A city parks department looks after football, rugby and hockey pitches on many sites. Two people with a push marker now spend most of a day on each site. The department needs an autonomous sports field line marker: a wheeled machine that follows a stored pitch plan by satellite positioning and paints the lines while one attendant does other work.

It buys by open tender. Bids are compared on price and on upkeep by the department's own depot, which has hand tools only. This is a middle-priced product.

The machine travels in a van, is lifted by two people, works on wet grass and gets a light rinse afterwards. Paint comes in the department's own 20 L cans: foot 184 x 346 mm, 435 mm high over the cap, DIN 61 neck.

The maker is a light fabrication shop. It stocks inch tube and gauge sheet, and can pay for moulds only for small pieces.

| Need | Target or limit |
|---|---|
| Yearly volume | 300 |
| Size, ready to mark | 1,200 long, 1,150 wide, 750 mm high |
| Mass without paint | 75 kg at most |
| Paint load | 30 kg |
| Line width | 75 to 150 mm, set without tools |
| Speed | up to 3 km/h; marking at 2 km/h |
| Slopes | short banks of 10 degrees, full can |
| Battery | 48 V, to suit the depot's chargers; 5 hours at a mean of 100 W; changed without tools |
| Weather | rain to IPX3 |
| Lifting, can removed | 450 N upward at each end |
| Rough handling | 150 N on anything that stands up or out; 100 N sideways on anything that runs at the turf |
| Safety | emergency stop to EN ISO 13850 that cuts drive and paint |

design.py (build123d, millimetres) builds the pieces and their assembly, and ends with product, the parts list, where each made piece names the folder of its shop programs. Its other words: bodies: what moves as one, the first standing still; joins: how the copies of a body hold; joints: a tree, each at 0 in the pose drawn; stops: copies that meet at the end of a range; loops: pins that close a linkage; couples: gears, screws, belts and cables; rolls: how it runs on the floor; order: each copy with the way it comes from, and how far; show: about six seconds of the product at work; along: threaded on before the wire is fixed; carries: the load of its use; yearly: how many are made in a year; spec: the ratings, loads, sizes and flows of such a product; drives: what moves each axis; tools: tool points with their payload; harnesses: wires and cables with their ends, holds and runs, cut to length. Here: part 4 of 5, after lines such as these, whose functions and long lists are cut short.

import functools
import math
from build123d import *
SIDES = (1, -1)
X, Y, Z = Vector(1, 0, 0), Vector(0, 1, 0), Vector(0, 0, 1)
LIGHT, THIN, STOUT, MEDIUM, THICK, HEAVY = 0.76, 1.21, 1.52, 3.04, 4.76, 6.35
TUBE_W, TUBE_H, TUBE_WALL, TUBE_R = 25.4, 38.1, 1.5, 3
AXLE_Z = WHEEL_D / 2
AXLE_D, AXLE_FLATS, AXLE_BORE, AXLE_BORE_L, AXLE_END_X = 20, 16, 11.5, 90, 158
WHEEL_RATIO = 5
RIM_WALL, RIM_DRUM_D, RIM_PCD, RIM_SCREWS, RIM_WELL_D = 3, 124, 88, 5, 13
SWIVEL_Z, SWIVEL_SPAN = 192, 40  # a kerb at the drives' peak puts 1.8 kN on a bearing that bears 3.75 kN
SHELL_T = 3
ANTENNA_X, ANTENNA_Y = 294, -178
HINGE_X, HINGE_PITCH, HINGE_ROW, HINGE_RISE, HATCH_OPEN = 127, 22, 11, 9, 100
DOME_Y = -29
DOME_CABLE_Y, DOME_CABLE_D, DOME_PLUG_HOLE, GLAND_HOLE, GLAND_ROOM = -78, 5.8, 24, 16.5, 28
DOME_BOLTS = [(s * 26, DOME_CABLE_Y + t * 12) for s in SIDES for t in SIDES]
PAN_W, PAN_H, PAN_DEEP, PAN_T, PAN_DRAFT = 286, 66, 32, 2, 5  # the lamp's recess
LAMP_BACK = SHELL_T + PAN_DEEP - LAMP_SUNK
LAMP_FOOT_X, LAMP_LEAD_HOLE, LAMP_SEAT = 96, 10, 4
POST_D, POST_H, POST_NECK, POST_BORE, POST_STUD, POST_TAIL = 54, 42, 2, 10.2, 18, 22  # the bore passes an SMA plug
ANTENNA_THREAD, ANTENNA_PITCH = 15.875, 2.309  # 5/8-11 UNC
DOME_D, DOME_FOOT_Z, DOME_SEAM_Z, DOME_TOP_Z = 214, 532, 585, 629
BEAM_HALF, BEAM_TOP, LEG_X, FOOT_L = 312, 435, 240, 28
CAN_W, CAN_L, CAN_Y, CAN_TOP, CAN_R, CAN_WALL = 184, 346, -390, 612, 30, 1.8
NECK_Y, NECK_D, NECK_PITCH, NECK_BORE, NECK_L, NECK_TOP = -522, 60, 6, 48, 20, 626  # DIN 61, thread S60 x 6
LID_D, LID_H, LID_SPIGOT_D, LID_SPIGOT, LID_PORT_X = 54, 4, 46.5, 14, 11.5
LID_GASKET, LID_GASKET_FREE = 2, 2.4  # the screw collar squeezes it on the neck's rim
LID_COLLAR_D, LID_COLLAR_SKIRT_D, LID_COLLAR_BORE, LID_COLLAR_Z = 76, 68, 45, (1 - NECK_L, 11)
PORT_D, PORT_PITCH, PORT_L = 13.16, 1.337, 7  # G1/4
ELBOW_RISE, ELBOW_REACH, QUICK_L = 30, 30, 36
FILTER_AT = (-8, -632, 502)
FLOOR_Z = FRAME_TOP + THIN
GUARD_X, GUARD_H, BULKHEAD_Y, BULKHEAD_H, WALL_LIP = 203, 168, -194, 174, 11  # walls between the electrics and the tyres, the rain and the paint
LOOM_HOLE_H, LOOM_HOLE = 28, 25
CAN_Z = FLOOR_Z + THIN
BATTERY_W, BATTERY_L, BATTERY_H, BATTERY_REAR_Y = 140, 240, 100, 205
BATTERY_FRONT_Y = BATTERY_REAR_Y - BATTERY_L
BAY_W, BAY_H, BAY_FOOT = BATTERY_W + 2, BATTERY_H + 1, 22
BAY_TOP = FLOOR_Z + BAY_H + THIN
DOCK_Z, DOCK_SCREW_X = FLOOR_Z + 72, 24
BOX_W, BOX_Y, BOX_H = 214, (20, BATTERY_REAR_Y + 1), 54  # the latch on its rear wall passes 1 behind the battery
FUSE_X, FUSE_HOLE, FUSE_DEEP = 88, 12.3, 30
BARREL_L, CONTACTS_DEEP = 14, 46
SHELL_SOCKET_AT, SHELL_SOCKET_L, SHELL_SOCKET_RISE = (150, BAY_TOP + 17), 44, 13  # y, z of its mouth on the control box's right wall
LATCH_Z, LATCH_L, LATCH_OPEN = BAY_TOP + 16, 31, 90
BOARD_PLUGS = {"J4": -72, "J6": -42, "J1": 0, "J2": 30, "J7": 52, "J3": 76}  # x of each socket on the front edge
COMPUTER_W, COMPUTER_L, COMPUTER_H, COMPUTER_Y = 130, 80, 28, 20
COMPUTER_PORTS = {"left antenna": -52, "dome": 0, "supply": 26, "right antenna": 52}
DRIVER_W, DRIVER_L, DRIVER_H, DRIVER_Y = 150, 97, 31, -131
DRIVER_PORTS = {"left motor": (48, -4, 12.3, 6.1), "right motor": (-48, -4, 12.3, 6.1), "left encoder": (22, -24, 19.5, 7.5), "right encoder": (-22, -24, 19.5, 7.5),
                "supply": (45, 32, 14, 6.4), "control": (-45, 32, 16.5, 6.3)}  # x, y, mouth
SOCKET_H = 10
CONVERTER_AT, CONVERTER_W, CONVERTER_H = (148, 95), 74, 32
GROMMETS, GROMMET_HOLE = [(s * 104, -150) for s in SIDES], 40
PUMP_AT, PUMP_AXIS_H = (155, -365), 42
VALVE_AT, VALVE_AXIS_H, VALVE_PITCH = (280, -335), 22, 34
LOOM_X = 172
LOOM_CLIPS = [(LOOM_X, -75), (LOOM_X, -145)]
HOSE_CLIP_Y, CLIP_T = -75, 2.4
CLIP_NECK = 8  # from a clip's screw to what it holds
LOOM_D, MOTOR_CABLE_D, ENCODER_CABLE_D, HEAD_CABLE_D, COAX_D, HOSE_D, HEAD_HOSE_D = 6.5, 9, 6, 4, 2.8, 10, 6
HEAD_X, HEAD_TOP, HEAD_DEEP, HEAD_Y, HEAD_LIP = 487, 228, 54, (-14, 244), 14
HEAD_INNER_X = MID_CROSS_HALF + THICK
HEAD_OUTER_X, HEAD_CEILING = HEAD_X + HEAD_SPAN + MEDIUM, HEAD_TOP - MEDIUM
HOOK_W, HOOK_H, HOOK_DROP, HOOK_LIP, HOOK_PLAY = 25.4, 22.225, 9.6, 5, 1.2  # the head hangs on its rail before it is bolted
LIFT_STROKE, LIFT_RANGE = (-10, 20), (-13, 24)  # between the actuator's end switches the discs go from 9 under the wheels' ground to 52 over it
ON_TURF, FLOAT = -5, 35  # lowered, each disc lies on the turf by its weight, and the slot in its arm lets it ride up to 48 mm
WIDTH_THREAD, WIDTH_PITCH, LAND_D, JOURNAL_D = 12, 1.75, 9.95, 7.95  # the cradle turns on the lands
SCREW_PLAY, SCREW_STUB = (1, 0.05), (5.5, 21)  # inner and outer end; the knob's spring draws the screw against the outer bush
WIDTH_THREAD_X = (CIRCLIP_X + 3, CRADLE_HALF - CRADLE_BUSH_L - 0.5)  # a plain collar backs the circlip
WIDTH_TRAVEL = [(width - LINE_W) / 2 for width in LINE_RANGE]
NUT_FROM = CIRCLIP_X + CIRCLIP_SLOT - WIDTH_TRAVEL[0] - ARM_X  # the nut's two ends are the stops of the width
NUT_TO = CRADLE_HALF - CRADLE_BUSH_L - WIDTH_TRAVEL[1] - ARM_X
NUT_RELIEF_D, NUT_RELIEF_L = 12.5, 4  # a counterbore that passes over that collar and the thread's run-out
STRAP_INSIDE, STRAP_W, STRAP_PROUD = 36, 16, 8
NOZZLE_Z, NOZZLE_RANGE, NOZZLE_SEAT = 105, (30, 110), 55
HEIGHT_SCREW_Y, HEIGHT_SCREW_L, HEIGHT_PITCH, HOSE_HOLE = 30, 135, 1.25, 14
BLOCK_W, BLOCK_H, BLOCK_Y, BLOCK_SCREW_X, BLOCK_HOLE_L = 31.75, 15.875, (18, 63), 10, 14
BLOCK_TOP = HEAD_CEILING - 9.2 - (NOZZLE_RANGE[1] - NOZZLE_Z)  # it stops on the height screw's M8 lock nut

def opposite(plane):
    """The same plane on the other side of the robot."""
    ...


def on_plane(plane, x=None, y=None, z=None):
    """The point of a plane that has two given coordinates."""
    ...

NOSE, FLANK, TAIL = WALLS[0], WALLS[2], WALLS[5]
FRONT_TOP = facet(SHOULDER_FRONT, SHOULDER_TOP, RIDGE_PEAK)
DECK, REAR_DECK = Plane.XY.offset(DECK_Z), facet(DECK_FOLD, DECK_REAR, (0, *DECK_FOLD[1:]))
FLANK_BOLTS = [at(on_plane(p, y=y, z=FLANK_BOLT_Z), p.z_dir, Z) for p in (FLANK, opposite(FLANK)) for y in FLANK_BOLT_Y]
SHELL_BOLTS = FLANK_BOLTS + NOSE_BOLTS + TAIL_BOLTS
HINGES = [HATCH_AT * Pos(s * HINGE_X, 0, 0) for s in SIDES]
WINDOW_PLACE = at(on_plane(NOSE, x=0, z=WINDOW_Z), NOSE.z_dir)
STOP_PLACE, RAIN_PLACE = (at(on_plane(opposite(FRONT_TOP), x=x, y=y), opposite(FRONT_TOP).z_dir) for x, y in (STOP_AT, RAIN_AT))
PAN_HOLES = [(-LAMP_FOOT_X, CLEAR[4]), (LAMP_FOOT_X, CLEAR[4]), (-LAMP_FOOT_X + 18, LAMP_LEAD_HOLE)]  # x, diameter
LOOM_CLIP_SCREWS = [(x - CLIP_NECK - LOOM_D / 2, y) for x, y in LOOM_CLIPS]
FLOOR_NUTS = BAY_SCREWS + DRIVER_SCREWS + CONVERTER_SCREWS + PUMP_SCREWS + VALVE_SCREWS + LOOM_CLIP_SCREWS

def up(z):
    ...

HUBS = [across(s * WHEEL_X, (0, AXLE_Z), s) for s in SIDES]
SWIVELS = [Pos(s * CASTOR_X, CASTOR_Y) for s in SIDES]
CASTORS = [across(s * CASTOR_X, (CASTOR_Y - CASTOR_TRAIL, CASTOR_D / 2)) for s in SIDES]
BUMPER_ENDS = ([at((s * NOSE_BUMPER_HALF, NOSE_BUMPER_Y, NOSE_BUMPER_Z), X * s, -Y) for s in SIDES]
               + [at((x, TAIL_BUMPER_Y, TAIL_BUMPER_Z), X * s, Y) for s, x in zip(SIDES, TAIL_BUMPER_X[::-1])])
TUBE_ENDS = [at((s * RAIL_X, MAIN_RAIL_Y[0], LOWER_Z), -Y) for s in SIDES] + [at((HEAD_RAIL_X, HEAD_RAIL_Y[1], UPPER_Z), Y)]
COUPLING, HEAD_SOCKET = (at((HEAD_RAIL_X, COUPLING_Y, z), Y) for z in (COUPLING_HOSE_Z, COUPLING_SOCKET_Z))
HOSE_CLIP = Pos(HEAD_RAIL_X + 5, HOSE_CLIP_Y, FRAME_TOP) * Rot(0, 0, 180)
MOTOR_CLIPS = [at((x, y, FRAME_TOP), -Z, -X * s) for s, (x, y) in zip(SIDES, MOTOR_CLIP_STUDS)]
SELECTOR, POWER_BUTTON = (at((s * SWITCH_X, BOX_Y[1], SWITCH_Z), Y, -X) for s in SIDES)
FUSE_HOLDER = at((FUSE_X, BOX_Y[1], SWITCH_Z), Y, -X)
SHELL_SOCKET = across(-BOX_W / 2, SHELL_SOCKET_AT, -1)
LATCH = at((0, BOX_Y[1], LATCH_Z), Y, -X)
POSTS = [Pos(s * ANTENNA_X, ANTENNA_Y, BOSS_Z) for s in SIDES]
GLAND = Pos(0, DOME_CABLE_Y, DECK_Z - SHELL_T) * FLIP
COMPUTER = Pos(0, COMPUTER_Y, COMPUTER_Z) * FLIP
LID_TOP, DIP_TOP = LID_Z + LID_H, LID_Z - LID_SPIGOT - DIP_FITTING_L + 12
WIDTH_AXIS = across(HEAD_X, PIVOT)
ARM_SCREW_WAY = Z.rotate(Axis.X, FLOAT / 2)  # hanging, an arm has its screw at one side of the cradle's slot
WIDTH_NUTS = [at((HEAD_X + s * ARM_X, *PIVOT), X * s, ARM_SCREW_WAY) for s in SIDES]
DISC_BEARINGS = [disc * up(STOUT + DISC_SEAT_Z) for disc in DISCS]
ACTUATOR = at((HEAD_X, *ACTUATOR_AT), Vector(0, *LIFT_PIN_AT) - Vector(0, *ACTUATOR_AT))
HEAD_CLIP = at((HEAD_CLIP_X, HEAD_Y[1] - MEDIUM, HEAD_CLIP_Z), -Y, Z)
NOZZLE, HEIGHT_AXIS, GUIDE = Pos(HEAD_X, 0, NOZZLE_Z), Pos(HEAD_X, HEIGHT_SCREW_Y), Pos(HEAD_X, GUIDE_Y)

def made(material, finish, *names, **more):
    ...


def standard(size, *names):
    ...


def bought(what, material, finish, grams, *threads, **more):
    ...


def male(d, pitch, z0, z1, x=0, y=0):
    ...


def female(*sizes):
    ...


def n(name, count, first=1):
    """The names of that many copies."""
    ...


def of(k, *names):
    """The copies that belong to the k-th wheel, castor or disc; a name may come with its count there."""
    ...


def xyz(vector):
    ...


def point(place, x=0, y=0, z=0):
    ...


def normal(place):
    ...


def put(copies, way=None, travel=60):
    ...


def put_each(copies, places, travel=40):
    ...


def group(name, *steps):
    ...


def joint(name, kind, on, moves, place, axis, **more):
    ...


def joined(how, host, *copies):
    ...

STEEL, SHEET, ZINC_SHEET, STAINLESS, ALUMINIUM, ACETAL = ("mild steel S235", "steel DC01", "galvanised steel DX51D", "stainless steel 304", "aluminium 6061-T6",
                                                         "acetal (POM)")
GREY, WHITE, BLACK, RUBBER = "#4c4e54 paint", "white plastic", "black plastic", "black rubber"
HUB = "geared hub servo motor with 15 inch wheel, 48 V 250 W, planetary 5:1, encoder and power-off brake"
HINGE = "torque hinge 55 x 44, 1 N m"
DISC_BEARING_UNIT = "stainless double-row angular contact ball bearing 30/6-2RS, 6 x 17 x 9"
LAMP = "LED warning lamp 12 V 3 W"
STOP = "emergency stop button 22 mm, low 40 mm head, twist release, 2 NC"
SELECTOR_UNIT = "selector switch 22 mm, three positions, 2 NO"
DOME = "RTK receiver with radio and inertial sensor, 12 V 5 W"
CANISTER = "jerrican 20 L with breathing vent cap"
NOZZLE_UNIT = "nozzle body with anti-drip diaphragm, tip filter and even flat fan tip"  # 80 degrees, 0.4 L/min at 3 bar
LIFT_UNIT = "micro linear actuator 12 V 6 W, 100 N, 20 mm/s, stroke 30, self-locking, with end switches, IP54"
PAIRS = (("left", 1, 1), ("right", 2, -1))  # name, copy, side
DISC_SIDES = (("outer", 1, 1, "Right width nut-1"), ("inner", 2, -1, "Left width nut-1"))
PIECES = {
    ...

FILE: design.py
    **made(SHEET, GREY, "Floor", "Canister tray", "Bulkhead", "Wheel guard", "Dome arm"),
    **made(ZINC_SHEET, "zinc steel", "Battery bay", "Control box", "Control box lid"),
    **made(STAINLESS, "stainless steel", "Battery latch", "Bearing spacer", "Fork spacer", "Swivel spacer", "Suction tube", "Bleed tube", "Cradle hub", "Lift link",
           "Lift rod", "Guide rod", "Nozzle bracket"),
    **made(STAINLESS, GREY, "Disc arm", "Arm hub", "Disc", "Disc hub"),
    **made(STAINLESS, "stainless steel", "Width screw", threads=[male(WIDTH_THREAD, WIDTH_PITCH, *[s * x for x in WIDTH_THREAD_X]) for s in SIDES]),
    **made("brass C360", "brass", "Right width nut", "Left width nut", threads=[female(WIDTH_THREAD, WIDTH_PITCH, NUT_FROM + NUT_RELIEF_L, NUT_TO)]),
    **made("brass C360", "brass", "Cradle bush"),
    **made("aluminium A356", GREY, "Dome stand"),
    **made(ALUMINIUM, "aluminium", "Swivel housing", "Width knob"),
    **made(ALUMINIUM, "white paint", "Antenna post"),
    **made(ACETAL, WHITE, "Canister lid"),
    **made(ACETAL, BLACK, "Nozzle block", threads=[female(8, HEIGHT_PITCH, 0, -BLOCK_H)]),
    **made("ABS", "white paint", "Shell", "Hatch"),
    **made("ABS", BLACK, "Lamp pan"),
    **made("PA6-GF30", "#dcdcdc plastic", "Rim half"),
    **made("rubber EPDM", "#4c4e54 plastic", "Bumper end"),
    **made("FR4", "green plastic", "Controller board"),
    "Drive tyre": bought(HUB, "rubber", RUBBER, 1350),
    "Hub wheel": bought(HUB, "aluminium", "#e2e2e4 paint", 1650),
    "Hub cover": bought(HUB, "aluminium", GREY, 600),
    "Hub ring gear": bought(HUB, "steel", "steel", 420),
    "Hub planets": bought(HUB, "steel", "steel", 380),
    "Hub rotor": bought(HUB, "steel", "blackened steel", 780),
    "Hub stator": bought(HUB, "steel", "steel", 900),
    "Hub windings": bought(HUB, "copper", "copper", 380),
    "Hub brake": bought(HUB, "steel", "zinc steel", 330),
    "Hub encoder": bought(HUB, "plastic", BLACK, 20),
    "Hub axle": bought(HUB, "steel", "blackened steel", 340),
    "Hub bearing": bought(HUB, "steel", "steel", 69),
    "Hub rotor bearing": bought(HUB, "steel", "steel", 18),
    "Hub seal": bought(HUB, "rubber NBR", RUBBER, 6),
    "Castor tyre": bought("solid tyre 165 x 76 for a split rim", "rubber", RUBBER, 620),
    "Battery": bought("lithium battery pack 48 V 14 Ah, 672 Wh, with BMS, thermistor and 20 A fuse", "aluminium", "black paint", 4200),
    "Battery dock": bought("blind-mate battery connector, 2 poles, 60 V 30 A", "PA6", BLACK, 20),
    "Navigation computer": bought("navigation computer with dual-antenna RTK board and wireless module, 12 V 8 W", "aluminium", "black paint", 420),
    "Motor driver": bought("two-channel servo driver 48 V, 2 x 10 A, 20 A peak, CAN, brake outputs, safe torque off and separate logic supply", "aluminium", "black paint", 450),
    "Converter": bought("DC-DC converter 48 V to 12 V 10 A, potted, with leads", "aluminium", "aluminium", 280),
    "Pump": bought("diaphragm pump 12 V 18 W, 1 L/min, with internal bypass valve set to 3 bar", "PP", BLACK, 620),
    "Solenoid valve": bought("twin 2/2 solenoid valve 12 V 5 W, normally closed, with push-in ports", "PP", BLACK, 330),
    "Hose coupling": bought("bulkhead push-in coupling 6 mm, M12 x 1", "brass", "nickel", 16, male(12, 1, 0, -16)),
    "Head socket": bought("M12 panel socket, 4 poles, M16 x 1.5", "brass", "nickel", 22, male(16, 1.5, 0, -15)),
    "Head socket nut": bought("lock nut M16 x 1.5, 20 across", "brass", "nickel", 4, female(16, 1.5, 0, 3)),
    "Panel nut": bought("lock nut M12 x 1, 16 across", "brass", "nickel", 4, female(12, 1, 0, 4)),
    "Nozzle nut": bought("lock nut M10 x 1, 13 across", "brass", "nickel", 2, female(10, 1, 0, 3)),
    "Switch nut": bought("ring nut M22 x 1, 25 across", "brass", "nickel", 6, female(22, 1, 0, 4)),
    "Selector collar": bought(SELECTOR_UNIT, "zinc", "chrome", 20, male(22, 1, 0, -14)),
    "Selector handle": bought(SELECTOR_UNIT, "PA6", BLACK, 5),
    "Selector contacts": bought(SELECTOR_UNIT, "PA6", BLACK, 30),
    "Power button": bought("latching push switch 22 mm, 48 V 10 A, with green lamp", "stainless steel", "stainless steel", 35, male(22, 1, 0, -22)),
    "Fuse holder": bought("panel fuse holder M12 x 1 with 5 x 20 fuse T3.15 A", "PA6", BLACK, 8, male(12, 1, 0, -12)),
    "Shell socket": bought("Deutsch DT connector receptacle, 12 poles, with mounting foot and leads", "PA6-GF30", "#8a8a8c plastic", 30),
    "Stop collar": bought(STOP, "PA6", "yellow plastic", 12, male(22, 1, 0, -14)),
    "Stop button": bought(STOP, "PA6", "#c8202a plastic", 12),
    "Stop contacts": bought(STOP, "PA6", BLACK, 30),
    "Rain sensor": bought("resistive rain sensor, two electrodes, M12 x 1, solder pins", "PC", WHITE, 15, male(12, 1, 0, -14)),
    "Hinge base": bought(HINGE, "zinc", "white paint", 28, *[female(4, 0.7, 0, 8, s * HINGE_PITCH / 2, HINGE_ROW) for s in SIDES]),
    "Hinge leaf": bought(HINGE, "zinc", "white paint", 40, *[female(4, 0.7, 0, 8, s * HINGE_PITCH / 2, -HINGE_ROW) for s in SIDES]),
    "Lamp body": bought(LAMP, "aluminium", "#d8d8d8 paint", 110, *[female(4, 0.7, -LAMP_BACK, 10 - LAMP_BACK, s * LAMP_FOOT_X) for s in SIDES]),
    "Lamp tube": bought(LAMP, "PC", "#4a1820 plastic", 90),
    "Antenna": bought("GNSS antenna with coax lead, 5/8-11 UNC", "ASA", WHITE, 380, female(ANTENNA_THREAD, ANTENNA_PITCH, 0, POST_STUD + 2)),
    "Dome receiver": bought(DOME, "aluminium", GREY, 1000, *[female(4, 0.7, 0, 12, x, y - DOME_Y) for x, y in DOME_BOLTS]),
    "Dome radome": bought(DOME, "ASA", WHITE, 140),
    "Canister": bought(CANISTER, "HDPE", "#d9d9d6 plastic", 1150, male(NECK_D, NECK_PITCH, NECK_TOP - NECK_L - CAN_Z, NECK_TOP - CAN_Z, 0, NECK_Y - CAN_Y)),
    "Vent cap": bought(CANISTER, "HDPE", WHITE, 25),
    "Lid collar": bought("open screw cap DIN 61, S60 x 6, opening 45", "PP", WHITE, 28, female(NECK_D, NECK_PITCH, LID_COLLAR_Z[0], LID_GASKET)),
    "Lid elbow": bought("push-in elbow G1/4, 10 mm, acetal", "acetal", WHITE, 14, male(PORT_D, PORT_PITCH, 0, -PORT_L)),
    "Dip fitting": bought("straight push-in fitting G1/4, 3/8 inch, acetal", "acetal", WHITE, 9, male(PORT_D, PORT_PITCH, 0, -PORT_L)),
    "Quick coupling": bought("quick coupling with 10 mm stem", "acetal", WHITE, 14),
    "Lid hose": bought("PE tube 10x7, 165 long", "HDPE", "#8a8a8c plastic", 8),
    "Cup filter": bought("in-line cup filter 50 mesh, push-in 10 mm", "PP", WHITE, 45),
    "Strainer": bought("suction strainer, push-in 3/8 inch", "PP", WHITE, 8),
    "Nozzle body": bought(NOZZLE_UNIT, "PA6", BLACK, 22, male(10, 1, NOZZLE_SEAT, NOZZLE_SEAT + 14)),
    "Anti-drip cap": bought(NOZZLE_UNIT, "PA6", "#d8d8d8 plastic", 7),
    "Nozzle cap": bought(NOZZLE_UNIT, "PA6", BLACK, 6),
    "Nozzle tip": bought(NOZZLE_UNIT, "stainless steel", "stainless steel", 4),
    "Tip filter": bought(NOZZLE_UNIT, "PP", "blue plastic", 1),
    "Actuator case": bought(LIFT_UNIT, "PA6-GF30", BLACK, 70),
    "Actuator rod": bought(LIFT_UNIT, "aluminium", "aluminium", 12),
    "Latch screw": bought("knurled thumb screw M5 x 10, with collar, head 20 x 11.5", "steel", "zinc steel", 15, male(5, 0.8, -1, -10)),
    "Shell bolt": bought("hex flange shoulder bolt M6 x 12, shoulder 9 x 3, flange 16, zinc plated", "steel", "zinc steel", 8, male(6, 1, -SHELL_T, -12)),
    "Castor axle bolt": bought("hexagon bolt with shank M12 x 110, ISO 4014", "steel", "zinc steel", 112, male(12, 1.75, -86, -110)),
    "Rivet nut": bought("blind rivet nut M6, flush head, steel", "steel", "zinc steel", 3, female(6, 1, -7.5, -14)),
    "Bush": bought("flanged plain bush 8 x 10 x 5.5, flange 15, plastic", "acetal", "#d8cfa8 plastic", 0.5),
    "Circlip": bought("shaft circlip DIN 471 12 x 1, groove 11.5 x 1.1", "spring steel", "stainless steel", 0.5, flexible=True),
    "Wave washer": bought("wave spring washer 8 x 14 x 0.15, for 8 mm shaft, 25 N", "spring steel", "bright steel", 0.119, flexible=True),
    "Disc circlip": bought("bore circlip DIN 472 17 x 1, groove 17.8 x 1.1", "spring steel", "stainless steel", 0.6, flexible=True),
    "Swivel circlip": bought("bore circlip DIN 472 35 x 1.5, groove 37 x 1.6", "spring steel", "blackened steel", 3.5, flexible=True),
    "Disc outer ring": bought(DISC_BEARING_UNIT, "stainless steel", "stainless steel", 7),
    "Disc inner ring": bought(DISC_BEARING_UNIT, "stainless steel", "stainless steel", 3),
    "Arm bush": bought("plain bush 7/8 x 1 x 1/2 inch, dry-running plastic", "acetal", "#d8cfa8 plastic", 2),
    "Knob seat": bought("spacer ring 8.4 x 26 x 5, nylon", "PA6", BLACK, 2.7),
    "Disc plug": bought("blind rubber grommet for an 11 mm hole, lips 15 across", "rubber EPDM", "#9a9a9c plastic", 0.6),
    "Disc spring": bought("disc spring DIN 2093 C, 16 x 8.2 x 0.4, 154 N", "spring steel", "stainless steel", 0.47, flexible=True),
    "Disc spacer": bought("spacer ring 6.2 x 9 x 5, stainless", "stainless steel", "stainless steel", 1),
    "Kingpin washer": bought("thick washer 10.5 x 20 x 4", "steel", "zinc steel", 7),
    "Stand spacer": bought("spacer ring 5.3 x 10 x 3, stainless", "stainless steel", "stainless steel", 1.3),
    "Guide washer": bought("large washer ISO7093 M5, 15 x 1", "steel", "zinc steel", 1),
    "Lid gasket": bought("flat gasket 46.5 x 54 x 2.4 for a DIN 61 cap", "rubber EPDM", RUBBER, 1.7),
    "Dome gland": bought("cable gland M16 x 1.5 with sealing ring, thread 10 long, cable 4.5 to 10 mm, IP68", "PA6", BLACK, 6.5, male(16, 1.5, 0, -9)),
    "Gland nut": bought("lock nut M16 x 1.5, 22 across", "PA6", BLACK, 1.3, female(16, 1.5, 0, 5)),
    "Hose grommet": bought("open grommet for a 14 mm hole", "rubber EPDM", RUBBER, 2),
    "Lead grommet": bought("open grommet for a 14 mm hole", "rubber EPDM", RUBBER, 1),
    "Loom grommet": bought("open grommet for a 25 mm hole", "rubber EPDM", RUBBER, 2),
    "Grommet": bought("open grommet for a 40 mm hole", "rubber EPDM", RUBBER, 5),
    "Tube plug": bought("ribbed plug for tube 1 x 1 1/2 inch", "LDPE", BLACK, 5),
    "Loom clip": bought("nylon cable clamp 6.5 mm, M4", "PA6", BLACK, 1),
    "Motor clip": bought("nylon cable clamp 9 mm, M4", "PA6", BLACK, 1),
    "Hose clip": bought("nylon cable clamp 6 mm, M4", "PA6", BLACK, 1),
    "Head clip": bought("nylon cable clamp 4 mm, M4", "PA6", BLACK, 1),
    **standard("BEARING 6202", "Swivel outer ring", "Swivel inner ring"),
    **standard("BEARING 6201", "Castor outer ring", "Castor inner ring"),
    **standard("ISO4017 M4x12", "Head clip bolt"),
    **standard("ISO4017 M8x45", "Nose bumper bolt"),
    **standard("ISO4017 M8x70", "Head bolt", "Arch bolt"),
    **standard("ISO4762 M3x8", "Board screw"),
    **standard("ISO4762 M4x6", "Bay screw", "Box lid screw"),
    **standard("ISO4762 M4x8", "Clip screw", "Computer screw", "Unit screw", "Mount screw", "Socket screw"),
    **standard("ISO4762 M4x12", "Rim screw"),
    **standard("ISO4762 M4x16", "Pump screw", "Dome bolt"),
    **standard("ISO4762 M4x25", "Rod pin"),
    **standard("ISO4762 M4x50", "Case pin"),
    **standard("ISO4762 M5x10", "Guide screw", "Arm screw"),
    **standard("ISO4762 M5x16", "Housing screw", "Stand screw"),
    **standard("ISO4762 M6x20", "Axle cap bolt"),
    **standard("ISO7380 M4x10", "Hinge screw", "Hatch screw", "Lamp screw"),
    **standard("ISO7380 M4x12", "Bracket screw"),
    **standard("ISO7380 M6x16", "Floor screw"),
    **standard("ISO7380 M6x30", "Disc screw"),
    **standard("ISO7380 M8x30", "Tail screw"),
    **standard("TAPPING 4.2x9.5", "Hose clip screw"),
    **standard("ISO4026 M4x6", "Knob set screw"),
    **standard("ISO10511 M4", "Rim nut", "Dock nut", "Box nut", "Pin nut", "Head clip nut", "Motor clip nut"),
    **standard("ISO7040 M6", "Disc nut"),
    **standard("ISO7040 M8", "Height screw nut"),
    **standard("ISO7040 M10", "Kingpin nut"),
    **standard("ISO7040 M12", "Castor axle nut"),
    **standard("ISO7089 M4", "Mount washer"),
    **standard("ISO7089 M8", "Tail washer"),
    **standard("ISO7089 M10", "Knob washer"),
    **standard("ROD M8x135", "Height screw"),
    **standard("DIN466 M8", "Height knob"),
    **standard("CLINCH M4", "Floor nut", "Box lid nut", "Computer nut", "Socket nut"),
    **standard("CLINCH M5", "Latch nut"),
    **standard("STUD M4x10", "Floor stud"),
    **standard("STUD M4x12", "Bay stud"),
    **standard("STUD M5x12", "Guide stud"),
    **standard("STANDOFF M3x10", "Standoff"),
}

WHEEL_PARTS = ("Drive tyre", "Hub wheel", "Hub cover", "Hub ring gear", "Hub seal", ("Hub bearing", 2))
ROTOR_PARTS = ("Hub rotor", ("Hub rotor bearing", 2))
AXLE_PARTS = ("Hub axle", "Hub stator", "Hub windings", "Hub planets", "Hub brake", "Hub encoder")
NOZZLE_PARTS = of(1, "Nozzle body", "Anti-drip cap", "Nozzle cap", "Nozzle tip", "Tip filter")

BODIES = {
    "frame": ["Main rail-1"],
    **{f"{side} wheel": of(k, *WHEEL_PARTS) for side, k, _ in PAIRS},
    **{f"{side} rotor": of(k, *ROTOR_PARTS) for side, k, _ in PAIRS},
    **{f"{side} fork": of(k, "Castor fork", "Kingpin", "Kingpin washer", "Kingpin nut", ("Swivel inner ring", 2), "Swivel spacer", ("Castor inner ring", 2),
                          "Bearing spacer", ("Fork spacer", 2), "Castor axle bolt", "Castor axle nut") for side, k, _ in PAIRS},
    **{f"{side} castor": of(k, "Castor tyre", ("Rim half", 2), ("Rim screw", RIM_SCREWS), ("Rim nut", RIM_SCREWS), ("Castor outer ring", 2)) for side, k, _ in PAIRS},
    "width screw": of(1, "Width screw", "Width knob", "Knob set screw", ("Circlip", 2)),
    "cradle": [*of(1, "Cradle hub", ("Cradle bush", 2), ("Lift link", 2), "Lift rod", "Rod pin"), "Pin nut-2"],
    **{f"{side} arm": [nut, *of(k, "Disc arm", "Arm hub", ("Arm bush", 2), "Arm screw", "Disc inner ring", "Disc screw", "Disc spacer", "Disc nut")]
       for side, k, _, nut in DISC_SIDES},
    **{f"{side} disc": of(k, "Disc", "Disc hub", "Disc outer ring", "Disc circlip", "Disc plug") for side, k, _, _ in DISC_SIDES},
    "actuator case": ["Actuator case-1"],
    "actuator rod": ["Actuator rod-1"],
    "height screw": of(1, "Height screw", "Height knob", "Height screw nut"),
    "nozzle": NOZZLE_PARTS + of(1, "Nozzle block", "Nozzle bracket", ("Bracket screw", 2), "Nozzle nut"),
    "hatch": of(1, "Hatch", ("Hinge leaf", 2), ("Hatch screw", 4)),
    "latch": ["Battery latch-1"],
    "battery": ["Battery-1"],
}

JOINS = [
    *[join for _, k, _ in PAIRS for join in (
        *joined("weld", f"Main rail-{k}", "Mid cross tube-1", "Floor cross tube-1", "Tail cross tube-1", f"Axle saddle-{k}"),
        *joined("weld", f"Flank rail-{k}", "Mid cross tube-1", "Castor cross tube-1", *of(k, ("Shell boss", 2))),
        *joined("weld", f"Nose rail-{k}", "Castor cross tube-1", "Nose cross tube-1", f"Castor plate-{k}"),
        *joined("weld", f"Castor fork-{k}", f"Kingpin-{k}"),
        *joined("weld", f"Disc-{k}", f"Disc hub-{k}"),
        *joined("weld", f"Disc arm-{k}", f"Arm hub-{k}"),
        *joined("weld", f"Arch leg-{k}", "Arch beam-1", f"Arch foot-{k}"),
        *joined("weld", f"Wheel guard-{k}", "Floor-1", "Bulkhead-1"),
        *joined("press", f"Arm hub-{k}", *of(k, ("Arm bush", 2))),
        *joined("press", f"Swivel housing-{k}", *of(k, ("Swivel outer ring", 2))),
        *joined("weld", f"Lift link-{k}", "Cradle hub-1", "Lift rod-1"),
        *joined("press", f"Main rail-{k}", f"Tube plug-{k}"))],
    *joined("weld", "Castor cross tube-1", *n("Castor plate", 2)),
    *joined("weld", "Nose cross tube-1", *n("Nose tab", 2), *n("Crush sleeve", 2)),
    *joined("weld", "Head rail-1", "Mid cross tube-1", "Tail cross tube-1", "Coupling bracket-1", *n("Rail sleeve", 2)),
    *joined("weld", "Mid cross tube-1", *n("Rail sleeve", 2, 3)),
    *joined("weld", "Tail cross tube-1", *n("Tail post", 3)),
    *joined("weld", "Nose bumper-1", *n("Bumper block", 2)),
    *joined("weld", "Tail plate-1", "Tail bumper-1", *n("Tail tab", 2), *n("Tail arm", 3)),
    *joined("weld", "Tail bumper-1", *n("Tail arm", 3)),
    *joined("weld", "Floor-1", "Canister tray-1", "Bulkhead-1"),
    *joined("weld", "Arch beam-1", "Dome arm-1", *n("Post socket", 2)),
    *joined("weld", "Head cover-1", "Actuator strap-1", *n("Head hook", 2)),
    *joined("press", "Cradle hub-1", *n("Cradle bush", 2)),
    *joined("press", "Head rail-1", "Tube plug-3"),
    *joined("press", "Nose bumper-1", *n("Bumper end", 2)),
    *joined("press", "Tail bumper-1", *n("Bumper end", 2, 3)),
    *[join for k, tube in enumerate(("Mid", "Castor", "Floor"), 1) for join in joined("crimp", f"{tube} cross tube-1", *of(k, ("Rivet nut", 2)))],
    *[[f"Castor outer ring-{k}", f"Rim half-{k}", "press"] for k in range(1, 5)],
    # Self-clinching nuts, studs and standoffs: the sheet flows into their undercuts
    *joined("press", "Floor-1", *n("Floor nut", len(FLOOR_NUTS)), *n("Floor stud", 2)),
    *joined("press", "Battery bay-1", *n("Bay stud", 6)),
    *joined("press", "Control box-1", *n("Box lid nut", 4), *n("Socket nut", 2), *n("Standoff", 6), "Latch nut-1"),
    *joined("press", "Dome arm-1", *n("Computer nut", 4)),
    *joined("press", "Head cover-1", "Guide stud-1", "Bush-1"),
    *joined("press", "Mount plate-1", "Bush-2"),
    # In these push-in sockets a toothed collet holds the tube and an O-ring seals it; pressing the collar frees it
    *joined("press", "Suction tube-1", "Dip fitting-1", "Strainer-1"),
    *joined("press", "Bleed tube-1", "Dip fitting-2"),
    *joined("press", "Lid elbow-1", "Quick coupling-1"),
    *joined("press", "Lid hose-1", "Quick coupling-1", "Cup filter-1"),
    *joined("glue", "Height screw-1", "Height knob-1"),  # retaining compound in the thread
    *joined("glue", "Shell-1", "Lamp pan-1"),
    *joined("rests", "Canister tray-1", "Canister-1"),
]

NOZZLE_TRAVEL = [height - NOZZLE_Z for height in NOZZLE_RANGE]
JOINTS = [
    *[each for side, k, _ in PAIRS for each in (
        joint(f"{side} wheel", "hinge", "frame", f"{side} wheel", HUBS[k - 1], -X),
        joint(f"{side} rotor", "hinge", "frame", f"{side} rotor", HUBS[k - 1], -X),
        joint(f"{side} swivel", "hinge", "frame", f"{side} fork", SWIVELS[k - 1] * up(SWIVEL_Z), Z),
        joint(f"{side} castor", "hinge", f"{side} fork", f"{side} castor", CASTORS[k - 1], -X))],
    joint("lift", "hinge", "frame", "cradle", WIDTH_AXIS, -X, range=list(LIFT_RANGE)),
    joint("actuator swing", "hinge", "frame", "actuator case", ACTUATOR, X),
    joint("actuator stroke", "slide", "actuator case", "actuator rod", ACTUATOR, normal(ACTUATOR), range=list(LIFT_STROKE)),
    joint("width knob", "hinge", "frame", "width screw", WIDTH_AXIS, -X, range=[360 * mm / WIDTH_PITCH for mm in WIDTH_TRAVEL], holds_by=["Disc spring-1", "Width knob-1"]),
    *[each for side, k, s, _ in DISC_SIDES for each in (
        joint(f"{side} arm", "turn-slide", "cradle", f"{side} arm", WIDTH_NUTS[k - 1], X * s, range={"slide": WIDTH_TRAVEL, "turn": sorted([0, -s * FLOAT])}),
        joint(f"{side} disc", "hinge", f"{side} arm", f"{side} disc", DISC_BEARINGS[k - 1], -X))],
    joint("height knob", "hinge", "frame", "height screw", HEIGHT_AXIS * up(HEAD_TOP), -Z, range=[360 * mm / HEIGHT_PITCH for mm in NOZZLE_TRAVEL],
          holds_by=["Wave washer-1", "Height knob-1"]),
    joint("nozzle height", "slide", "frame", "nozzle", GUIDE * up(BLOCK_TOP), Z, range=NOZZLE_TRAVEL),
    joint("hatch", "hinge", "frame", "hatch", HINGES[0] * Pos(0, HINGE_ROW, HINGE_RISE), X, range=[0, HATCH_OPEN], holds_by=["Hinge base-1", "Hinge leaf-1"]),
    joint("latch", "hinge", "frame", "latch", LATCH, Y, after={"hatch": HATCH_OPEN}, holds_by=["Latch screw-1", "Battery latch-1"]),
    joint("battery", "slide", "frame", "battery", Pos(0, BATTERY_REAR_Y, FLOOR_Z + BATTERY_H / 2), Y, range=[0, BATTERY_L], comes_out=True,
          after={"hatch": HATCH_OPEN, "latch": LATCH_OPEN}),
]

STOPS = [
    *[{"joint": f"{side} arm.slide", "at": mm, "between": [nut, f"{name}-{k}"]} for side, k, _, nut in DISC_SIDES for mm, name in zip(WIDTH_TRAVEL, ("Circlip", "Cradle bush"))],
    *[{"joint": f"{side} arm.turn", "at": angle, "between": [f"Disc arm-{k}", "Lift rod-1"]} for side, k, s, _ in DISC_SIDES for angle in (0, -s * FLOAT)],
    *[{"joint": "nozzle height", "at": mm, "between": ["Nozzle block-1", copy]} for mm, copy in zip(NOZZLE_TRAVEL, ("Guide washer-1", "Height screw nut-1"))],
    {"joint": "hatch", "at": 0, "between": ["Hatch-1", "Tail tab-1"]},
    {"joint": "battery", "at": 0, "between": ["Battery-1", "Battery bay-1"]},
]

COUPLES = [
    *[{"follows": f"{side} rotor", "drive": f"{side} wheel", "ratio": -WHEEL_RATIO, "between": of(k, "Hub rotor", "Hub ring gear"), "unit": True} for side, k, _ in PAIRS],
    *[{"follows": f"{side} arm.slide", "drive": "width knob", "ratio": WIDTH_PITCH / 360, "between": [nut, "Width screw-1"], "left": s < 0} for side, _, s, nut in DISC_SIDES],
    {"follows": "nozzle height", "drive": "height knob", "ratio": HEIGHT_PITCH / 360, "between": ["Nozzle block-1", "Height screw-1"]},
]

FRAME_STEPS = [
    put("Tail cross tube-1"), put(n("Main rail", 2), -Y), put(["Mid cross tube-1", "Floor cross tube-1", *n("Axle saddle", 2)], Z), put("Head rail-1", Z),
    put(n("Flank rail", 2), -Y), put("Castor cross tube-1", -Y), put(n("Nose rail", 2), -Y), put("Nose cross tube-1", -Y),
    put([*n("Castor plate", 2), *n("Nose tab", 2), "Coupling bracket-1", *n("Tail post", 3)], Z), put(n("Rail sleeve", 4), -Z),
    put(n("Crush sleeve", 2), -Y), *put_each(n("Shell boss", 4), FLANK_BOLTS), put(n("Rivet nut", 6), Z), *put_each(n("Tube plug", 3), TUBE_ENDS),
    group("nose bumper", put("Nose bumper-1"), put(n("Bumper block", 2), Y), *put_each(n("Bumper end", 2), BUMPER_ENDS)),
    put("@nose bumper", -Y), put(n("Nose bumper bolt", 2), Y),
    group("tail bumper", put("Tail bumper-1"), put("Tail plate-1", -Y), put(n("Tail arm", 3), -Z), put(n("Tail tab", 2), Z),
          *put_each(n("Bumper end", 2, 3), BUMPER_ENDS)),
    put("@tail bumper", Z), put(n("Tail washer", 3), Z), put(n("Tail screw", 3), Z),
]

WHEEL_STEPS = [step for side, k, s in PAIRS for step in (
    put(of(k, *AXLE_PARTS, *ROTOR_PARTS, *WHEEL_PARTS), -Z, 260), put(f"Axle cap-{k}", -Z), put(of(k, ("Axle cap bolt", 4)), -Z),  # the frame lies on its back
    group(f"{side} castor wheel", put(f"Rim half-{2 * k}"), put(f"Castor tyre-{k}", X, 90), put(f"Rim half-{2 * k - 1}", X), put(of(k, ("Rim screw", RIM_SCREWS)), X),
          put(of(k, ("Rim nut", RIM_SCREWS)), -X), put(of(2 * k, "Castor outer ring", "Castor inner ring"), -X), put(f"Bearing spacer-{k}", X, 90),
          put(of(2 * k - 1, "Castor outer ring", "Castor inner ring"), X), put(f"Fork spacer-{2 * k - 1}", X), put(f"Fork spacer-{2 * k}", -X)),
    group(f"{side} castor", put(f"Castor fork-{k}"), put(f"Kingpin-{k}", Z), put(f"@{side} castor wheel", -Z, 160), put(f"Castor axle bolt-{k}", X, 130),
          put(f"Castor axle nut-{k}", -X)),
    group(f"{side} swivel", put(f"Swivel housing-{k}"), put(of(2 * k, "Swivel outer ring", "Swivel inner ring"), -Z), put(f"Swivel spacer-{k}", -Z),
          put(of(2 * k - 1, "Swivel outer ring", "Swivel inner ring"), -Z), put(f"Swivel circlip-{k}", -Z)),
    put(f"@{side} swivel", -Z), put(of(k, ("Housing screw", 4)), Z), put(f"@{side} castor", -Z, 120), put(f"Kingpin washer-{k}", Z), put(f"Kingpin nut-{k}", Z))]

FLOOR_STEPS = [
    group("floor", put("Floor-1"), put(["Canister tray-1", *n("Wheel guard", 2)], Z), put("Bulkhead-1", Z, 180), put(n("Floor nut", len(FLOOR_NUTS)), -Z),
          put(n("Grommet", 2) + n("Floor stud", 2), Z), put("Loom grommet-1", -Y)),
    put("@floor", Z, 220), put(n("Floor screw", 6), Z), put(n("Motor clip", 2), -Z), put(n("Motor clip nut", 2), -Z),
    put(of(1, "Motor driver", "Converter", "Pump", "Solenoid valve", ("Loom clip", len(LOOM_CLIPS)), "Hose clip"), Z, 200),
    put(of(1, ("Unit screw", 8), ("Pump screw", 4), ("Clip screw", len(LOOM_CLIPS)), "Hose clip screw"), Z),
    put(["Hose coupling-1", "Head socket-1"], Y, 30), put(["Panel nut-1", "Head socket nut-1"], -Y, 25),
    group("battery bay", put("Battery bay-1"), put(n("Bay stud", 2), Y), put(n("Bay stud", 4, 3), -Z), put("Battery dock-1", -Y), put(n("Dock nut", 2), -Y)),
    put("@battery bay", Z, 200), put(n("Bay screw", 4), Z),
    group("control box", put("Control box-1"), put(n("Standoff", 6), -Z), put(n("Box lid nut", 2), -X, 20), put(n("Box lid nut", 2, 3), X, 20), put("Latch nut-1", -Y, 20),
          put(n("Socket nut", 2), X, 20), put("Shell socket-1", -X), put(n("Socket screw", 2), -X),
          put(["Selector collar-1", "Selector handle-1"], Y), put(["Power button-1", "Fuse holder-1"], Y), put([*n("Switch nut", 2), "Panel nut-3"], -Y, 45),
          put("Selector contacts-1", -Y, 20), put("Controller board-1", Z), put(n("Board screw", 6), Z)),
    put("@control box", Z, 100), put(n("Box nut", 4), Z),
    put("Control box lid-1", Z), put(n("Box lid screw", 2), X, 20), put(n("Box lid screw", 2, 3), -X, 20),
    put("Battery-1", Y, 400), put("Battery latch-1", Y), put("Latch screw-1", Y),
]

SHELL_STEPS = [
    group("dome", put("Dome stand-1"), put(["Dome receiver-1", "Dome radome-1"], Z), put(n("Dome bolt", 4), -Z, 90)),
    group("arch", put("Arch beam-1"), put(n("Arch leg", 2), -Z), put(n("Arch foot", 2), -Z), put(["Dome arm-1", *n("Post socket", 2)], Z), put(n("Computer nut", 4), Z),
          put(n("Lead grommet", 2), -Z), put("Navigation computer-1", -Z), put(n("Computer screw", 4), -Z)),
    group("lamp", put("Lamp pan-1"), put(["Lamp body-1", "Lamp tube-1"], NOSE.z_dir), put(n("Lamp screw", 2), -NOSE.z_dir)),
    group("shell", put("Shell-1"), put("@lamp", -NOSE.z_dir), put("Dome gland-1", -Z), put("Gland nut-1", Z),
          put("@arch", -Z, 300), put(n("Antenna post", 2), Z), put(n("Antenna", 2), Z), put(n("Stand spacer", 4), Z), put("@dome", Z), put(n("Stand screw", 4), -Z),
          put(["Stop collar-1", "Stop button-1"], normal(STOP_PLACE)), put("Rain sensor-1", normal(RAIN_PLACE)),
          put(["Switch nut-3", "Panel nut-2"], -normal(STOP_PLACE)), put("Stop contacts-1", -normal(STOP_PLACE)),
          *[put(of(k, "Hinge base", "Hinge leaf"), TAIL.z_dir) for k in (1, 2)], put(n("Hinge screw", 4), -TAIL.z_dir, 20),
          put("Hatch-1", -TAIL.z_dir, 30), put(n("Hatch screw", 4), -TAIL.z_dir, 20)),
    put("@shell", Z, 300), put(n("Arch bolt", 2), -Z, 75), *put_each(n("Shell bolt", 8), SHELL_BOLTS, 25),
    group("canister lid", put("Canister lid-1"), put(["Lid gasket-1", *n("Dip fitting", 2)], -Z), put(["Suction tube-1", "Bleed tube-1"], -Z),
          put("Strainer-1", -Z), put("Lid collar-1", Z), put(n("Lid elbow", 2), Z), put("Quick coupling-1", -Y)),
    put(["Canister-1", "Vent cap-1"], Z, 450), put("@canister lid", Z, 450), put("Lid hose-1", -Y), put("Cup filter-1", -Z, 30),
]

HEAD_STEPS = [
    *[step for side, k, s, nut in DISC_SIDES for step in (
        group(f"{side} disc", put(f"Disc-{k}"), put(f"Disc hub-{k}", X * s), put(of(k, "Disc outer ring", "Disc inner ring"), X * s), put(f"Disc circlip-{k}", X * s),
              put(f"Disc screw-{k}", -X * s), put(f"Disc spacer-{k}", X * s)),
        group(f"{side} arm", put(f"Arm hub-{k}"), put(f"Disc arm-{k}", X * s), put(f"Arm bush-{2 * k - 1}", -X * s), put(f"Arm bush-{2 * k}", X * s),
              put(f"@{side} disc", -X * s, 30), put(f"Disc nut-{k}", X * s), put(f"Disc plug-{k}", -X * s, 15)))],
    group("cradle", put("Cradle hub-1"), put("Lift link-1", X, 130), put("Lift link-2", -X, 130), put("Lift rod-1", X, 240)),
    group("disc carrier", put("Width screw-1"), *[put(copy, X * s, 130) for _, k, s, nut in DISC_SIDES for copy in (f"Circlip-{k}", nut)], put("@cradle", X, 280),
          *[step for side, k, s, _ in DISC_SIDES for step in (put(f"Cradle bush-{k}", X * s), put(f"@{side} arm", X * s, 120), put(f"Arm screw-{k}", ARM_SCREW_WAY))]),
    group("nozzle", put("Nozzle bracket-1"), put("Nozzle block-1", Y), put(n("Bracket screw", 2), -Y), put(NOZZLE_PARTS, -Z), put("Nozzle nut-1", Z)),
    group("height screw", put("Height screw-1"), put("Height knob-1", Z)),
    group("mount plate", put("Mount plate-1"), put("Bush-2", X)),
    group("spray head", put("Head cover-1"), put(n("Head hook", 2), -X), put("Actuator strap-1", Y), put(["Guide stud-1", "Hose grommet-1"], Z), put("Bush-1", -X, 20),
          put("Head clip bolt-1", Y), put("Head clip-1", -Y, 20), put("Head clip nut-1", -Y, 20),
          {"put": ["@disc carrier"], "path": [[-SCREW_STUB[1] - 1, 0, 0], [0, 0, -80]]},
          {"put": ["@mount plate"], "path": [[-10, 0, 0], [0, 0, -50]]}, put(n("Mount washer", 2), X, 15), put(n("Mount screw", 2), X, 15),
          put("Knob washer-1", X), put("Disc spring-1", X), put("Width knob-1", X), put("Knob set screw-1", Y),
          put(["Actuator case-1", "Actuator rod-1"], Y - Z * 3, 70), put("Case pin-1", X, 55), put("Rod pin-1", X, 30), put("Pin nut-1", -X, 20),
          put("Pin nut-2", -X, 20),
          put("Guide rod-1", -Z), put("Knob seat-1", Z), put("Wave washer-1", Z), put("@height screw", Z, 130), put("Height screw nut-1", -Z, 130), put("@nozzle", -Z, 130),
          put("Guide washer-1", -Z), put("Guide screw-1", -Z)),
    {"put": ["@spray head"], "path": [[0, 0, HOOK_DROP + 2], [100, 0, 0]]}, put(n("Head bolt", 2), -Z, 75),
]

# Supply rails
#   48 V          battery, 10 A at most: Battery lead to the board, which fuses it at 15 A (drives) and 3 A (power button)
#   48 V drive    relay K1, 10 A: Drive lead to the motor driver's power stage. A phase takes 6.5 A without end and 19.5 A for seconds (Motor cables)
#   48 V on       power button, 1.3 A: Button leads; feeds the converter, and precharges the drive bus through relay K2
#   12 V          converter, 2 A fused at 3 A: Converter leads; feeds the relays, the driver's logic (CAN lead), and by Box lead and Shell loom the lamp (Q4)
#                 and the computer, which feeds the dome (Dome cable) and both antennas (Antenna leads)
#   12 V paint    converter, 1.9 A and 2.4 A with the lift, fused at T3.15 A behind the hatch (Fuse leads) and led through the stop button:
#                 pump (Q2), spray and bleed valves (Q3, Q5) and lift (U4) by Paint loom and Head cable
#   3.3 V         U2, 0.1 A: microcontroller and CAN; reads the selector (Selector leads) and the rain sensor (Shell loom)
# The stop button has two channels. One contact drops K1 and K2, which cuts the drive bus and sets the brakes. The other cuts the 12 V paint rail:
# pump, valves and lift go dead, and the driver goes to safe torque off.

def socket(ref):
    return {"board": "Controller board-1", "ref": ref, "out": xyz(-Y if ref in BOARD_PLUGS else Z)}


def end(copy, by, where, out, **more):
    return {"on": copy, "by": by, "at": xyz(where), "out": xyz(out), **more}


def clip(copy, where, along):
    return {"by": copy, "at": xyz(where), "along": xyz(along)}


def tape(copy, where, along):
    # A cable tie on an adhesive base
    return {"by": "tape", "on": copy, "at": xyz(where), "along": xyz(along)}


def on_bay(ref):
    """A tie base on the battery bay, in front of that socket."""
    return tape("Battery bay-1", (BOARD_PLUGS[ref], BATTERY_FRONT_Y + 10, BAY_TOP + 3.2), -Y)


def leads(name, after, ref, far, way, size, *wires, holds=None, **cover):
    """Single wires from a socket of the board to one unit: net, pin at the board, pin at the unit, colour, amps."""
    return {"name": name, "after": after, "ends": {"a": socket(ref), "b": far}, "holds": holds or {},
            "runs": [{"via": ["a", *way, "b"], **cover}],
            "wires": [[net, f"a.{pin}", f"b.{far_pin}", f"{size} {colour}", amps] for net, pin, far_pin, colour, amps in wires]}


def cable(name, after, near, far, way, kind, d, holds=None, **more):
    return {"name": name, "after": after, "ends": {"a": near, "b": far}, "holds": holds or {}, "runs": [["a", *way, "b"]],
            "cables": [{"kind": kind, "d": d, "from": "a", "to": "b", **more}]}


def cores(*wires):
    """Net, colour and amps of cores that run from pin to like pin."""
    return [[net, str(pin), str(pin), colour, amps] for pin, (net, colour, amps) in enumerate(wires, 1)]


def driver_port(name, plug, **more):
    x, y = DRIVER_PORTS[name][:2]
    return end("Motor driver-1", plug, (x, DRIVER_Y + y, FLOOR_Z + DRIVER_H + SOCKET_H), Z, row=[1, 0, 0], **more)

def computer_port(name, plug, proud=0, **more):
    return end("Navigation computer-1", plug, point(COMPUTER, COMPUTER_PORTS[name], -COMPUTER_L / 2 - proud, COMPUTER_H / 2), -Y, row=[1, 0, 0], **more)


def shell_socket(by, depth, way, **more):
    """The only plug between the chassis and the shell, just inside the hatch."""
    return end("Shell socket-1", by, point(SHELL_SOCKET, -depth, 0, SHELL_SOCKET_RISE), way, row=[0, 0, 1], **more)


def in_clip(place, d):
    return point(place, CLIP_NECK + d / 2, 0, d / 2 + CLIP_T / 2)


def under(plane, x, y, gap=3.4):
    """A tie base under that face of the shell, for a run toward the nose."""
    here, ahead = (on_plane(plane.offset(-SHELL_T - gap), x=x, y=y - step) for step in (0, 1))
    return tape("Shell-1", here, ahead - here)


PUMP, VALVE, FILTER = Pos(*PUMP_AT, FLOOR_Z + PUMP_AXIS_H), Pos(*VALVE_AT, FLOOR_Z + VALVE_AXIS_H), Pos(FILTER_AT)
ENCODER_CORES = cores(("BRAKE+", "brown", 0.3), ("BRAKE-", "white", 0.3), ("+5V", "red", 0.1), ("0V", "blue", 0.1), ("A+", "green", 0.01), ("A-", "yellow", 0.01),
                      ("B+", "grey", 0.01), ("B-", "pink", 0.01), ("HALL_U", "orange", 0.01), ("HALL_V", "violet", 0.01), ("HALL_W", "turquoise", 0.01), ("SCREEN", "black", 0.01))
# Pin by pin at the board and at the shell's plug: net, where it goes in the shell, wire, amps. Pins 1 and 2 are the CAN pair
SHELL_WIRES = {3: ("COIL", "stop.12", "AWG20 violet", 0.1), 4: ("LAMP", "lamp.2", "AWG22 grey", 0.25), 5: ("RAIN", "rain.1", "AWG22 white", 0.01),
               6: ("GND", "rain.2", "AWG22 black", 0.01), 7: ("+12V_PAINT", "stop.22", "AWG20 orange", 2.4), 8: ("+12V_STOP", "stop.21", "AWG20 brown", 2.4),
               9: ("+12V", "stop.11", "AWG20 red", 0.1), 10: ("+12V", "lamp.1", "AWG22 red", 0.25), 11: ("+12V", "computer.3", "AWG22 red", 1.1),
               12: ("GND", "computer.4", "AWG22 black", 1.1)}
CAN_PAIR = {"kind": "2x0.34 twisted pair cable", "d": 3.6, "cores": cores(("CANH", "yellow", 0.05), ("CANL", "green", 0.05))}

HARNESSES = [
    leads("Button leads", "Board screw-1", "J8", end("Power button-1", "solder", point(POWER_BUTTON, z=-36), -Y, row=[1, 0, 0], pitch=4), [100, [-40, 125, 360]], "AWG20",
          ("+48V_BUTTON", 1, 4, "red", 1.3), ("+48V_ON", 2, 3, "orange", 1.3), ("+12V", 3, 2, "yellow", 0.02), ("GND", 4, 1, "black", 0.02)),
    leads("Selector leads", "Board screw-1", "J9", end("Selector contacts-1", "ferrule", point(SELECTOR, z=-CONTACTS_DEEP), -Y, row=[1, 0, 0], pitch=6), [80, [52, 115, 356]], "AWG22",
          ("BLEED", 1, 1, "blue", 0.01), ("GND", 2, 2, "black", 0.01), ("SPRAY", 3, 3, "white", 0.01)),
    leads("Fuse leads", "Board screw-1", "J11", end("Fuse holder-1", "solder", point(FUSE_HOLDER, z=-FUSE_DEEP), -Y, row=[1, 0, 0], pitch=5), [115, [90, 100, 362]], "AWG16 silicone",
          ("+12V_IN", 1, 1, "yellow", 2.4), ("+12V_STOP", 2, 2, "brown", 2.4)),
    leads("Battery lead", "Box nut-1", "J1", end("Battery dock-1", "solder", (0, BATTERY_FRONT_Y - THIN - 13, DOCK_Z), -Y, row=[-1, 0, 0], pitch=10),
          [150, [0, -50, 335], [0, -82, 312]], "AWG12 silicone", ("GND", 1, 1, "black", 10), ("+48V", 2, 2, "red", 10)),
    leads("Drive lead", "Box nut-1", "J2", driver_port("supply", "XT60", keyed="black, the battery's is yellow"), [38, "bay", 120, [43, -90, 308]], "AWG14 silicone",
          ("GND", 1, 1, "black", 10), ("+48V_DRIVE", 2, 2, "red", 10), holds={"bay": on_bay("J2")}),
    leads("CAN lead", "Box nut-1", "J6", driver_port("control", "Micro-Fit 1x5"), [45, "bay", 120, [-44, -90, 308]], "AWG22",
          ("CANH", 1, 1, "yellow", 0.05), ("CANL", 2, 2, "green", 0.05), ("GND", 3, 3, "black", 0.35), ("+12V_PAINT", 4, 4, "orange", 0.02), ("+12V", 5, 5, "red", 0.35),
          holds={"bay": on_bay("J6")}, cover="twisted"),
    leads("Converter leads", "Box nut-1", "J3", end("Converter-1", "lead", (CONVERTER_AT[0], CONVERTER_AT[1] - CONVERTER_W / 2, FLOOR_Z + 12), -Y),
          [88, [80, -15, 325], "bay", 150, [105, -10, 238]], "AWG18",
          ("GND", 1, 1, "black", 1.3), ("+48V_ON", 2, 2, "red", 1.3), ("GND", 3, 3, "black", 4.4), ("+12V_IN", 4, 4, "yellow", 4.4),
          holds={"bay": tape("Battery bay-1", (BAY_W / 2 + THIN + 3.4, -22, DOCK_Z), -Z)}, cover="braid"),
    {"name": "Box lead", "after": "Box lid screw-3",
     "ends": {"board": socket("J4"), "plug": shell_socket("lead", SHELL_SOCKET_L, -Y, pitch=2.8)},
     "holds": {"side": tape("Control box-1", (-BOX_W / 2 - 4.4, 48, BAY_TOP + 18), Y)},
     "runs": [{"via": ["board", 125, [-95, -15, 336], [-120, 15, 336], "side", 60, "plug"], "cover": "braid"}],
     "wires": [[net, f"board.{pin}", f"plug.{pin}", wire, amps] for pin, (net, _, wire, amps) in SHELL_WIRES.items()],
     "cables": [{**CAN_PAIR, "from": "board", "to": "plug"}]},
    *[{"name": f"Motor cable {side}", "after": "Unit screw-1",
       "ends": {"motor": end(f"Hub axle-{k}", "lead", (s * (AXLE_END_X + AXLE_BORE_L), 0, AXLE_Z), -X * s),
                "power": driver_port(f"{side} motor", "MR30", keyed=f"marked {side}"), "encoder": driver_port(f"{side} encoder", "Micro-Fit 2x6", keyed=f"marked {side}")},
       "holds": {"clip": clip(f"Motor clip-{k}", in_clip(MOTOR_CLIPS[k - 1], MOTOR_CABLE_D), -Y), "fork": {"at": [*GROMMETS[k - 1], 245], "along": [0, 0, 1]}},
       "runs": [{"via": ["motor", 200, [s * AXLE_END_X, 0, AXLE_Z], [s * 105, -10, 195], "clip", 120, [s * 94, -105, 192], [s * 102, -140, 195], "fork"], "cover": "sleeve"},
                ["fork", 115, [s * 78, -144, 295], "power"], ["fork", 160, [s * 63, -155, 312], "encoder"]],
       "wires": [[phase, f"motor.{len(ENCODER_CORES) + pin}", f"power.{pin}", f"AWG16 PTFE {colour}", 6.5]
                 for pin, (phase, colour) in enumerate((("U", "yellow"), ("V", "green"), ("W", "blue")), 1)],
       "cables": [{"kind": "12x0.14 screened twisted pair cable", "d": ENCODER_CABLE_D, "from": "motor", "to": "encoder", "cores": ENCODER_CORES}]}
      for side, k, s in PAIRS],
    {"name": "Paint loom", "after": "Box nut-1",
     "ends": {"board": socket("J7"),
              "pump": end("Pump-1", "spade 4.8", point(PUMP, y=70), Y, row=[1, 0, 0], pitch=16),
              **{name: end("Solenoid valve-1", "spade 4.8", point(VALVE, -40, 16, rise), Y, row=[1, 0, 0], pitch=10) for name, rise in (("spray", 0), ("bleed", VALVE_PITCH))},
              "head": end("Head socket-1", "solder", point(HEAD_SOCKET, z=-15), -Y, row=[0, 0, 1], pitch=4)},
     "holds": {"bay": on_bay("J7"),
               "foot": tape("Floor-1", (125, -42, FLOOR_Z + LOOM_D / 2 + 0.2), X),
               "rear": clip("Loom clip-1", in_clip(Pos(*LOOM_CLIP_SCREWS[0], FLOOR_Z), LOOM_D), -Y),
               "front": clip("Loom clip-2", in_clip(Pos(*LOOM_CLIP_SCREWS[1], FLOOR_Z), LOOM_D), -Y),
               "floor": tape("Floor-1", (265, -258, FLOOR_Z + 2), X),
               "fork": {"at": [LOOM_X, BULKHEAD_Y - 20, FLOOR_Z + LOOM_HOLE_H], "along": [0, -1, 0]}},
     "runs": [{"via": ["board", 44, "bay", 165, [80, -58, 305], "foot", 70, "rear", 72, "front", 80, "fork"], "cover": "braid"},
              ["fork", 80, "pump"], ["fork", 125, "spray"], ["fork", 130, "bleed"], ["fork", 130, [195, -252, 228], "floor", 142, [330, -228, 262], "head"]],
     "wires": [["+12V_PAINT", "board.6", "pump.1", "AWG20 red", 1.5], ["PUMP", "board.5", "pump.2", "AWG20 black", 1.5],
               ["+12V_PAINT", "board.7", "spray.1", "AWG20 orange", 0.4], ["VALVE", "board.3", "spray.2", "AWG20 grey", 0.4],
               ["+12V_PAINT", "board.8", "bleed.1", "AWG20 orange", 0.4], ["RETURN", "board.4", "bleed.2", "AWG20 white", 0.4],
               ["LIFT_A", "board.1", "head.1", "AWG22 brown", 0.5], ["LIFT_B", "board.2", "head.2", "AWG22 blue", 0.5]]},
    cable("Head cable", "@spray head", end("Head socket-1", "M12 4", point(HEAD_SOCKET, z=12), Y), end("Actuator case-1", "lead", point(ACTUATOR, 0.3 - STRAP_INSIDE / 2, 0, 16), -X),
          [250, [355, -90, 262], [376, -45, 215], [375, -10, 212], "front", 76, "rear", 108, [395, 232, 205], "clip", 69], "2x0.34 cable", HEAD_CABLE_D,
          {**{name: tape("Head cover-1", (HEAD_INNER_X + 9, y, HEAD_CEILING - HEAD_CABLE_D / 2 - 0.2), Y) for name, y in (("front", 90), ("rear", 165))},
           "clip": clip("Head clip-1", in_clip(HEAD_CLIP, HEAD_CABLE_D), X)}, cores=cores(("LIFT_A", "brown", 0.5), ("LIFT_B", "blue", 0.5))),
    {"name": "Shell loom", "after": "Stop contacts-1",
     "ends": {"plug": shell_socket("Deutsch 12", 0, Y, after="@shell", fitted_in_place=True),
              "computer": computer_port("supply", "Micro-Fit 2x2"),
              "rain": end("Rain sensor-1", "solder", point(RAIN_PLACE, z=-14), -normal(RAIN_PLACE), row=xyz(RAIN_PLACE.x_axis.direction), pitch=5),
              "stop": end("Stop contacts-1", "ferrule", point(STOP_PLACE, z=-CONTACTS_DEEP), -normal(STOP_PLACE),
                          pins={pin: point(STOP_PLACE, 5 * s, 10 * t, -CONTACTS_DEEP) for pin, s, t in (("11", 1, 1), ("12", 1, -1), ("21", -1, 1), ("22", -1, -1))}),
              "lamp": end("Lamp body-1", "lead", point(WINDOW_PLACE, PAN_HOLES[2][0], 0, -SHELL_T - PAN_DEEP), -NOSE.z_dir, row=[1, 0, 0], pitch=4)},
     "holds": {"tail": under(REAR_DECK, -125, 130, 4.4), "slope": under(REAR_DECK, -120, 30, 4.4), "deck": under(DECK, -115, -70, 4.4), "beam": under(DECK, -130, -170),
               **{name: under(opposite(FRONT_TOP), x, y) for name, x, y in (("shoulder", -185, -270), ("flank", -180, -355), ("nose", -175, -440))}},
     "runs": [{"via": ["plug", 190, [-135, 222, 360], [-130, 190, 392], "tail", 106, "slope", 104, "deck", 104, "beam", 125, "shoulder", 88, "flank", 88, "nose"], "cover": "braid"},
              ["deck", 195, [-95, -105, 420], [-45, -85, 385], "computer"], ["shoulder", 120, [-198, -310, 390], "rain"],
              ["nose", 175, [-170, -480, 370], [-180, -500, 310], "stop"], ["nose", 290, [-150, -510, 360], [-112, -600, 290], "lamp"]],
     "wires": [[net, f"plug.{pin}", far, wire, amps] for pin, (net, far, wire, amps) in SHELL_WIRES.items()],
     "cables": [{**CAN_PAIR, "from": "plug", "to": "computer"}]},
    *[cable(f"Antenna lead {side}", "Stand screw-1", end(f"Antenna-{k}", "lead", point(POSTS[k - 1], z=POST_H + POST_NECK + POST_STUD + 2), -Z),
            computer_port(f"{side} antenna", "SMA", 6, keyed=f"marked {side}"),
            [260, [s * ANTENNA_X, ANTENNA_Y, 405], [s * 270, -165, 385], "outer", 112, "inner", 148, [s * 66, -120, 405]], "coax", COAX_D,
            {name: tape("Arch beam-1", (s * x, ANTENNA_Y + TUBE_W / 2 + COAX_D / 2 + 0.2, BEAM_TOP - TUBE_W / 2), -X * s) for name, x in (("outer", 205), ("inner", 95))})
      for side, k, s in PAIRS],
    cable("Dome cable", "Stand screw-1", end("Dome receiver-1", "M12 8", (0, DOME_CABLE_Y, DOME_FOOT_Z), -Z, after="Dome bolt-1"),
          computer_port("dome", "Micro-Fit 2x3", fitted_in_place=True),
          [45, "gland", 81], "6x0.25 screened cable", DOME_CABLE_D, {"gland": clip("Dome gland-1", point(GLAND, z=7), -Z)},
          cores=cores(("+12V", "red", 0.4), ("GND", "black", 0.4), ("TX+", "white", 0.01), ("TX-", "brown", 0.01), ("RX+", "green", 0.01), ("RX-", "yellow", 0.01))),
    cable("Pressure hose", "Pump screw-1", end("Pump-1", "fitting", point(PUMP, 39, -65), X), end("Solenoid valve-1", "fitting", point(VALVE, y=-23), -Y),
          [130], "grey PU hose 10x7", HOSE_D),
    cable("Feed hose", "Panel nut-1", end("Solenoid valve-1", "fitting", point(VALVE, y=23), Y), end("Hose coupling-1", "fitting", point(COUPLING, z=-16), -Y),
          [150], "grey PU hose 6x4", HEAD_HOSE_D),
    cable("Suction hose", "Cup filter-1", end("Cup filter-1", "fitting", point(FILTER, 38, 0, -12), -Z), end("Pump-1", "fitting", point(PUMP, y=-91), -Y),
          [400, [62, -618, 385], [80, -605, 310], [135, -555, 262]], "grey PU hose 10x7", HOSE_D),
    cable("Bleed hose", "Cup filter-1", end("Lid elbow-2", "fitting", (LID_PORT_X, NECK_Y - ELBOW_REACH + 12, LID_TOP + ELBOW_RISE), -Y),
          end("Solenoid valve-1", "fitting", point(VALVE, 0, -23, VALVE_PITCH), -Y),
          [705, [20, -600, 620], [45, -600, 490], [70, -590, 385], [115, -570, 325], [200, -490, 305], [265, -420, 282]], "grey PU hose 10x7", HOSE_D),
    cable("Head hose", "@spray head", end("Hose coupling-1", "fitting", point(COUPLING, z=14), Y), end("Nozzle body-1", "fitting", point(NOZZLE, z=NOZZLE_SEAT + 14), Z),
          [88, "clip", 320, [365, -20, 250], [430, 0, 275], [HEAD_X - 6, 0, 255], [HEAD_X, 0, HEAD_TOP]], "grey PU hose 6x4", HEAD_HOSE_D,
          {"clip": clip("Hose clip-1", in_clip(HOSE_CLIP, HEAD_HOSE_D), Y)}),
]


def floating(angle):
    return {f"{side} arm.turn": -s * angle for side, _, s, _ in DISC_SIDES}
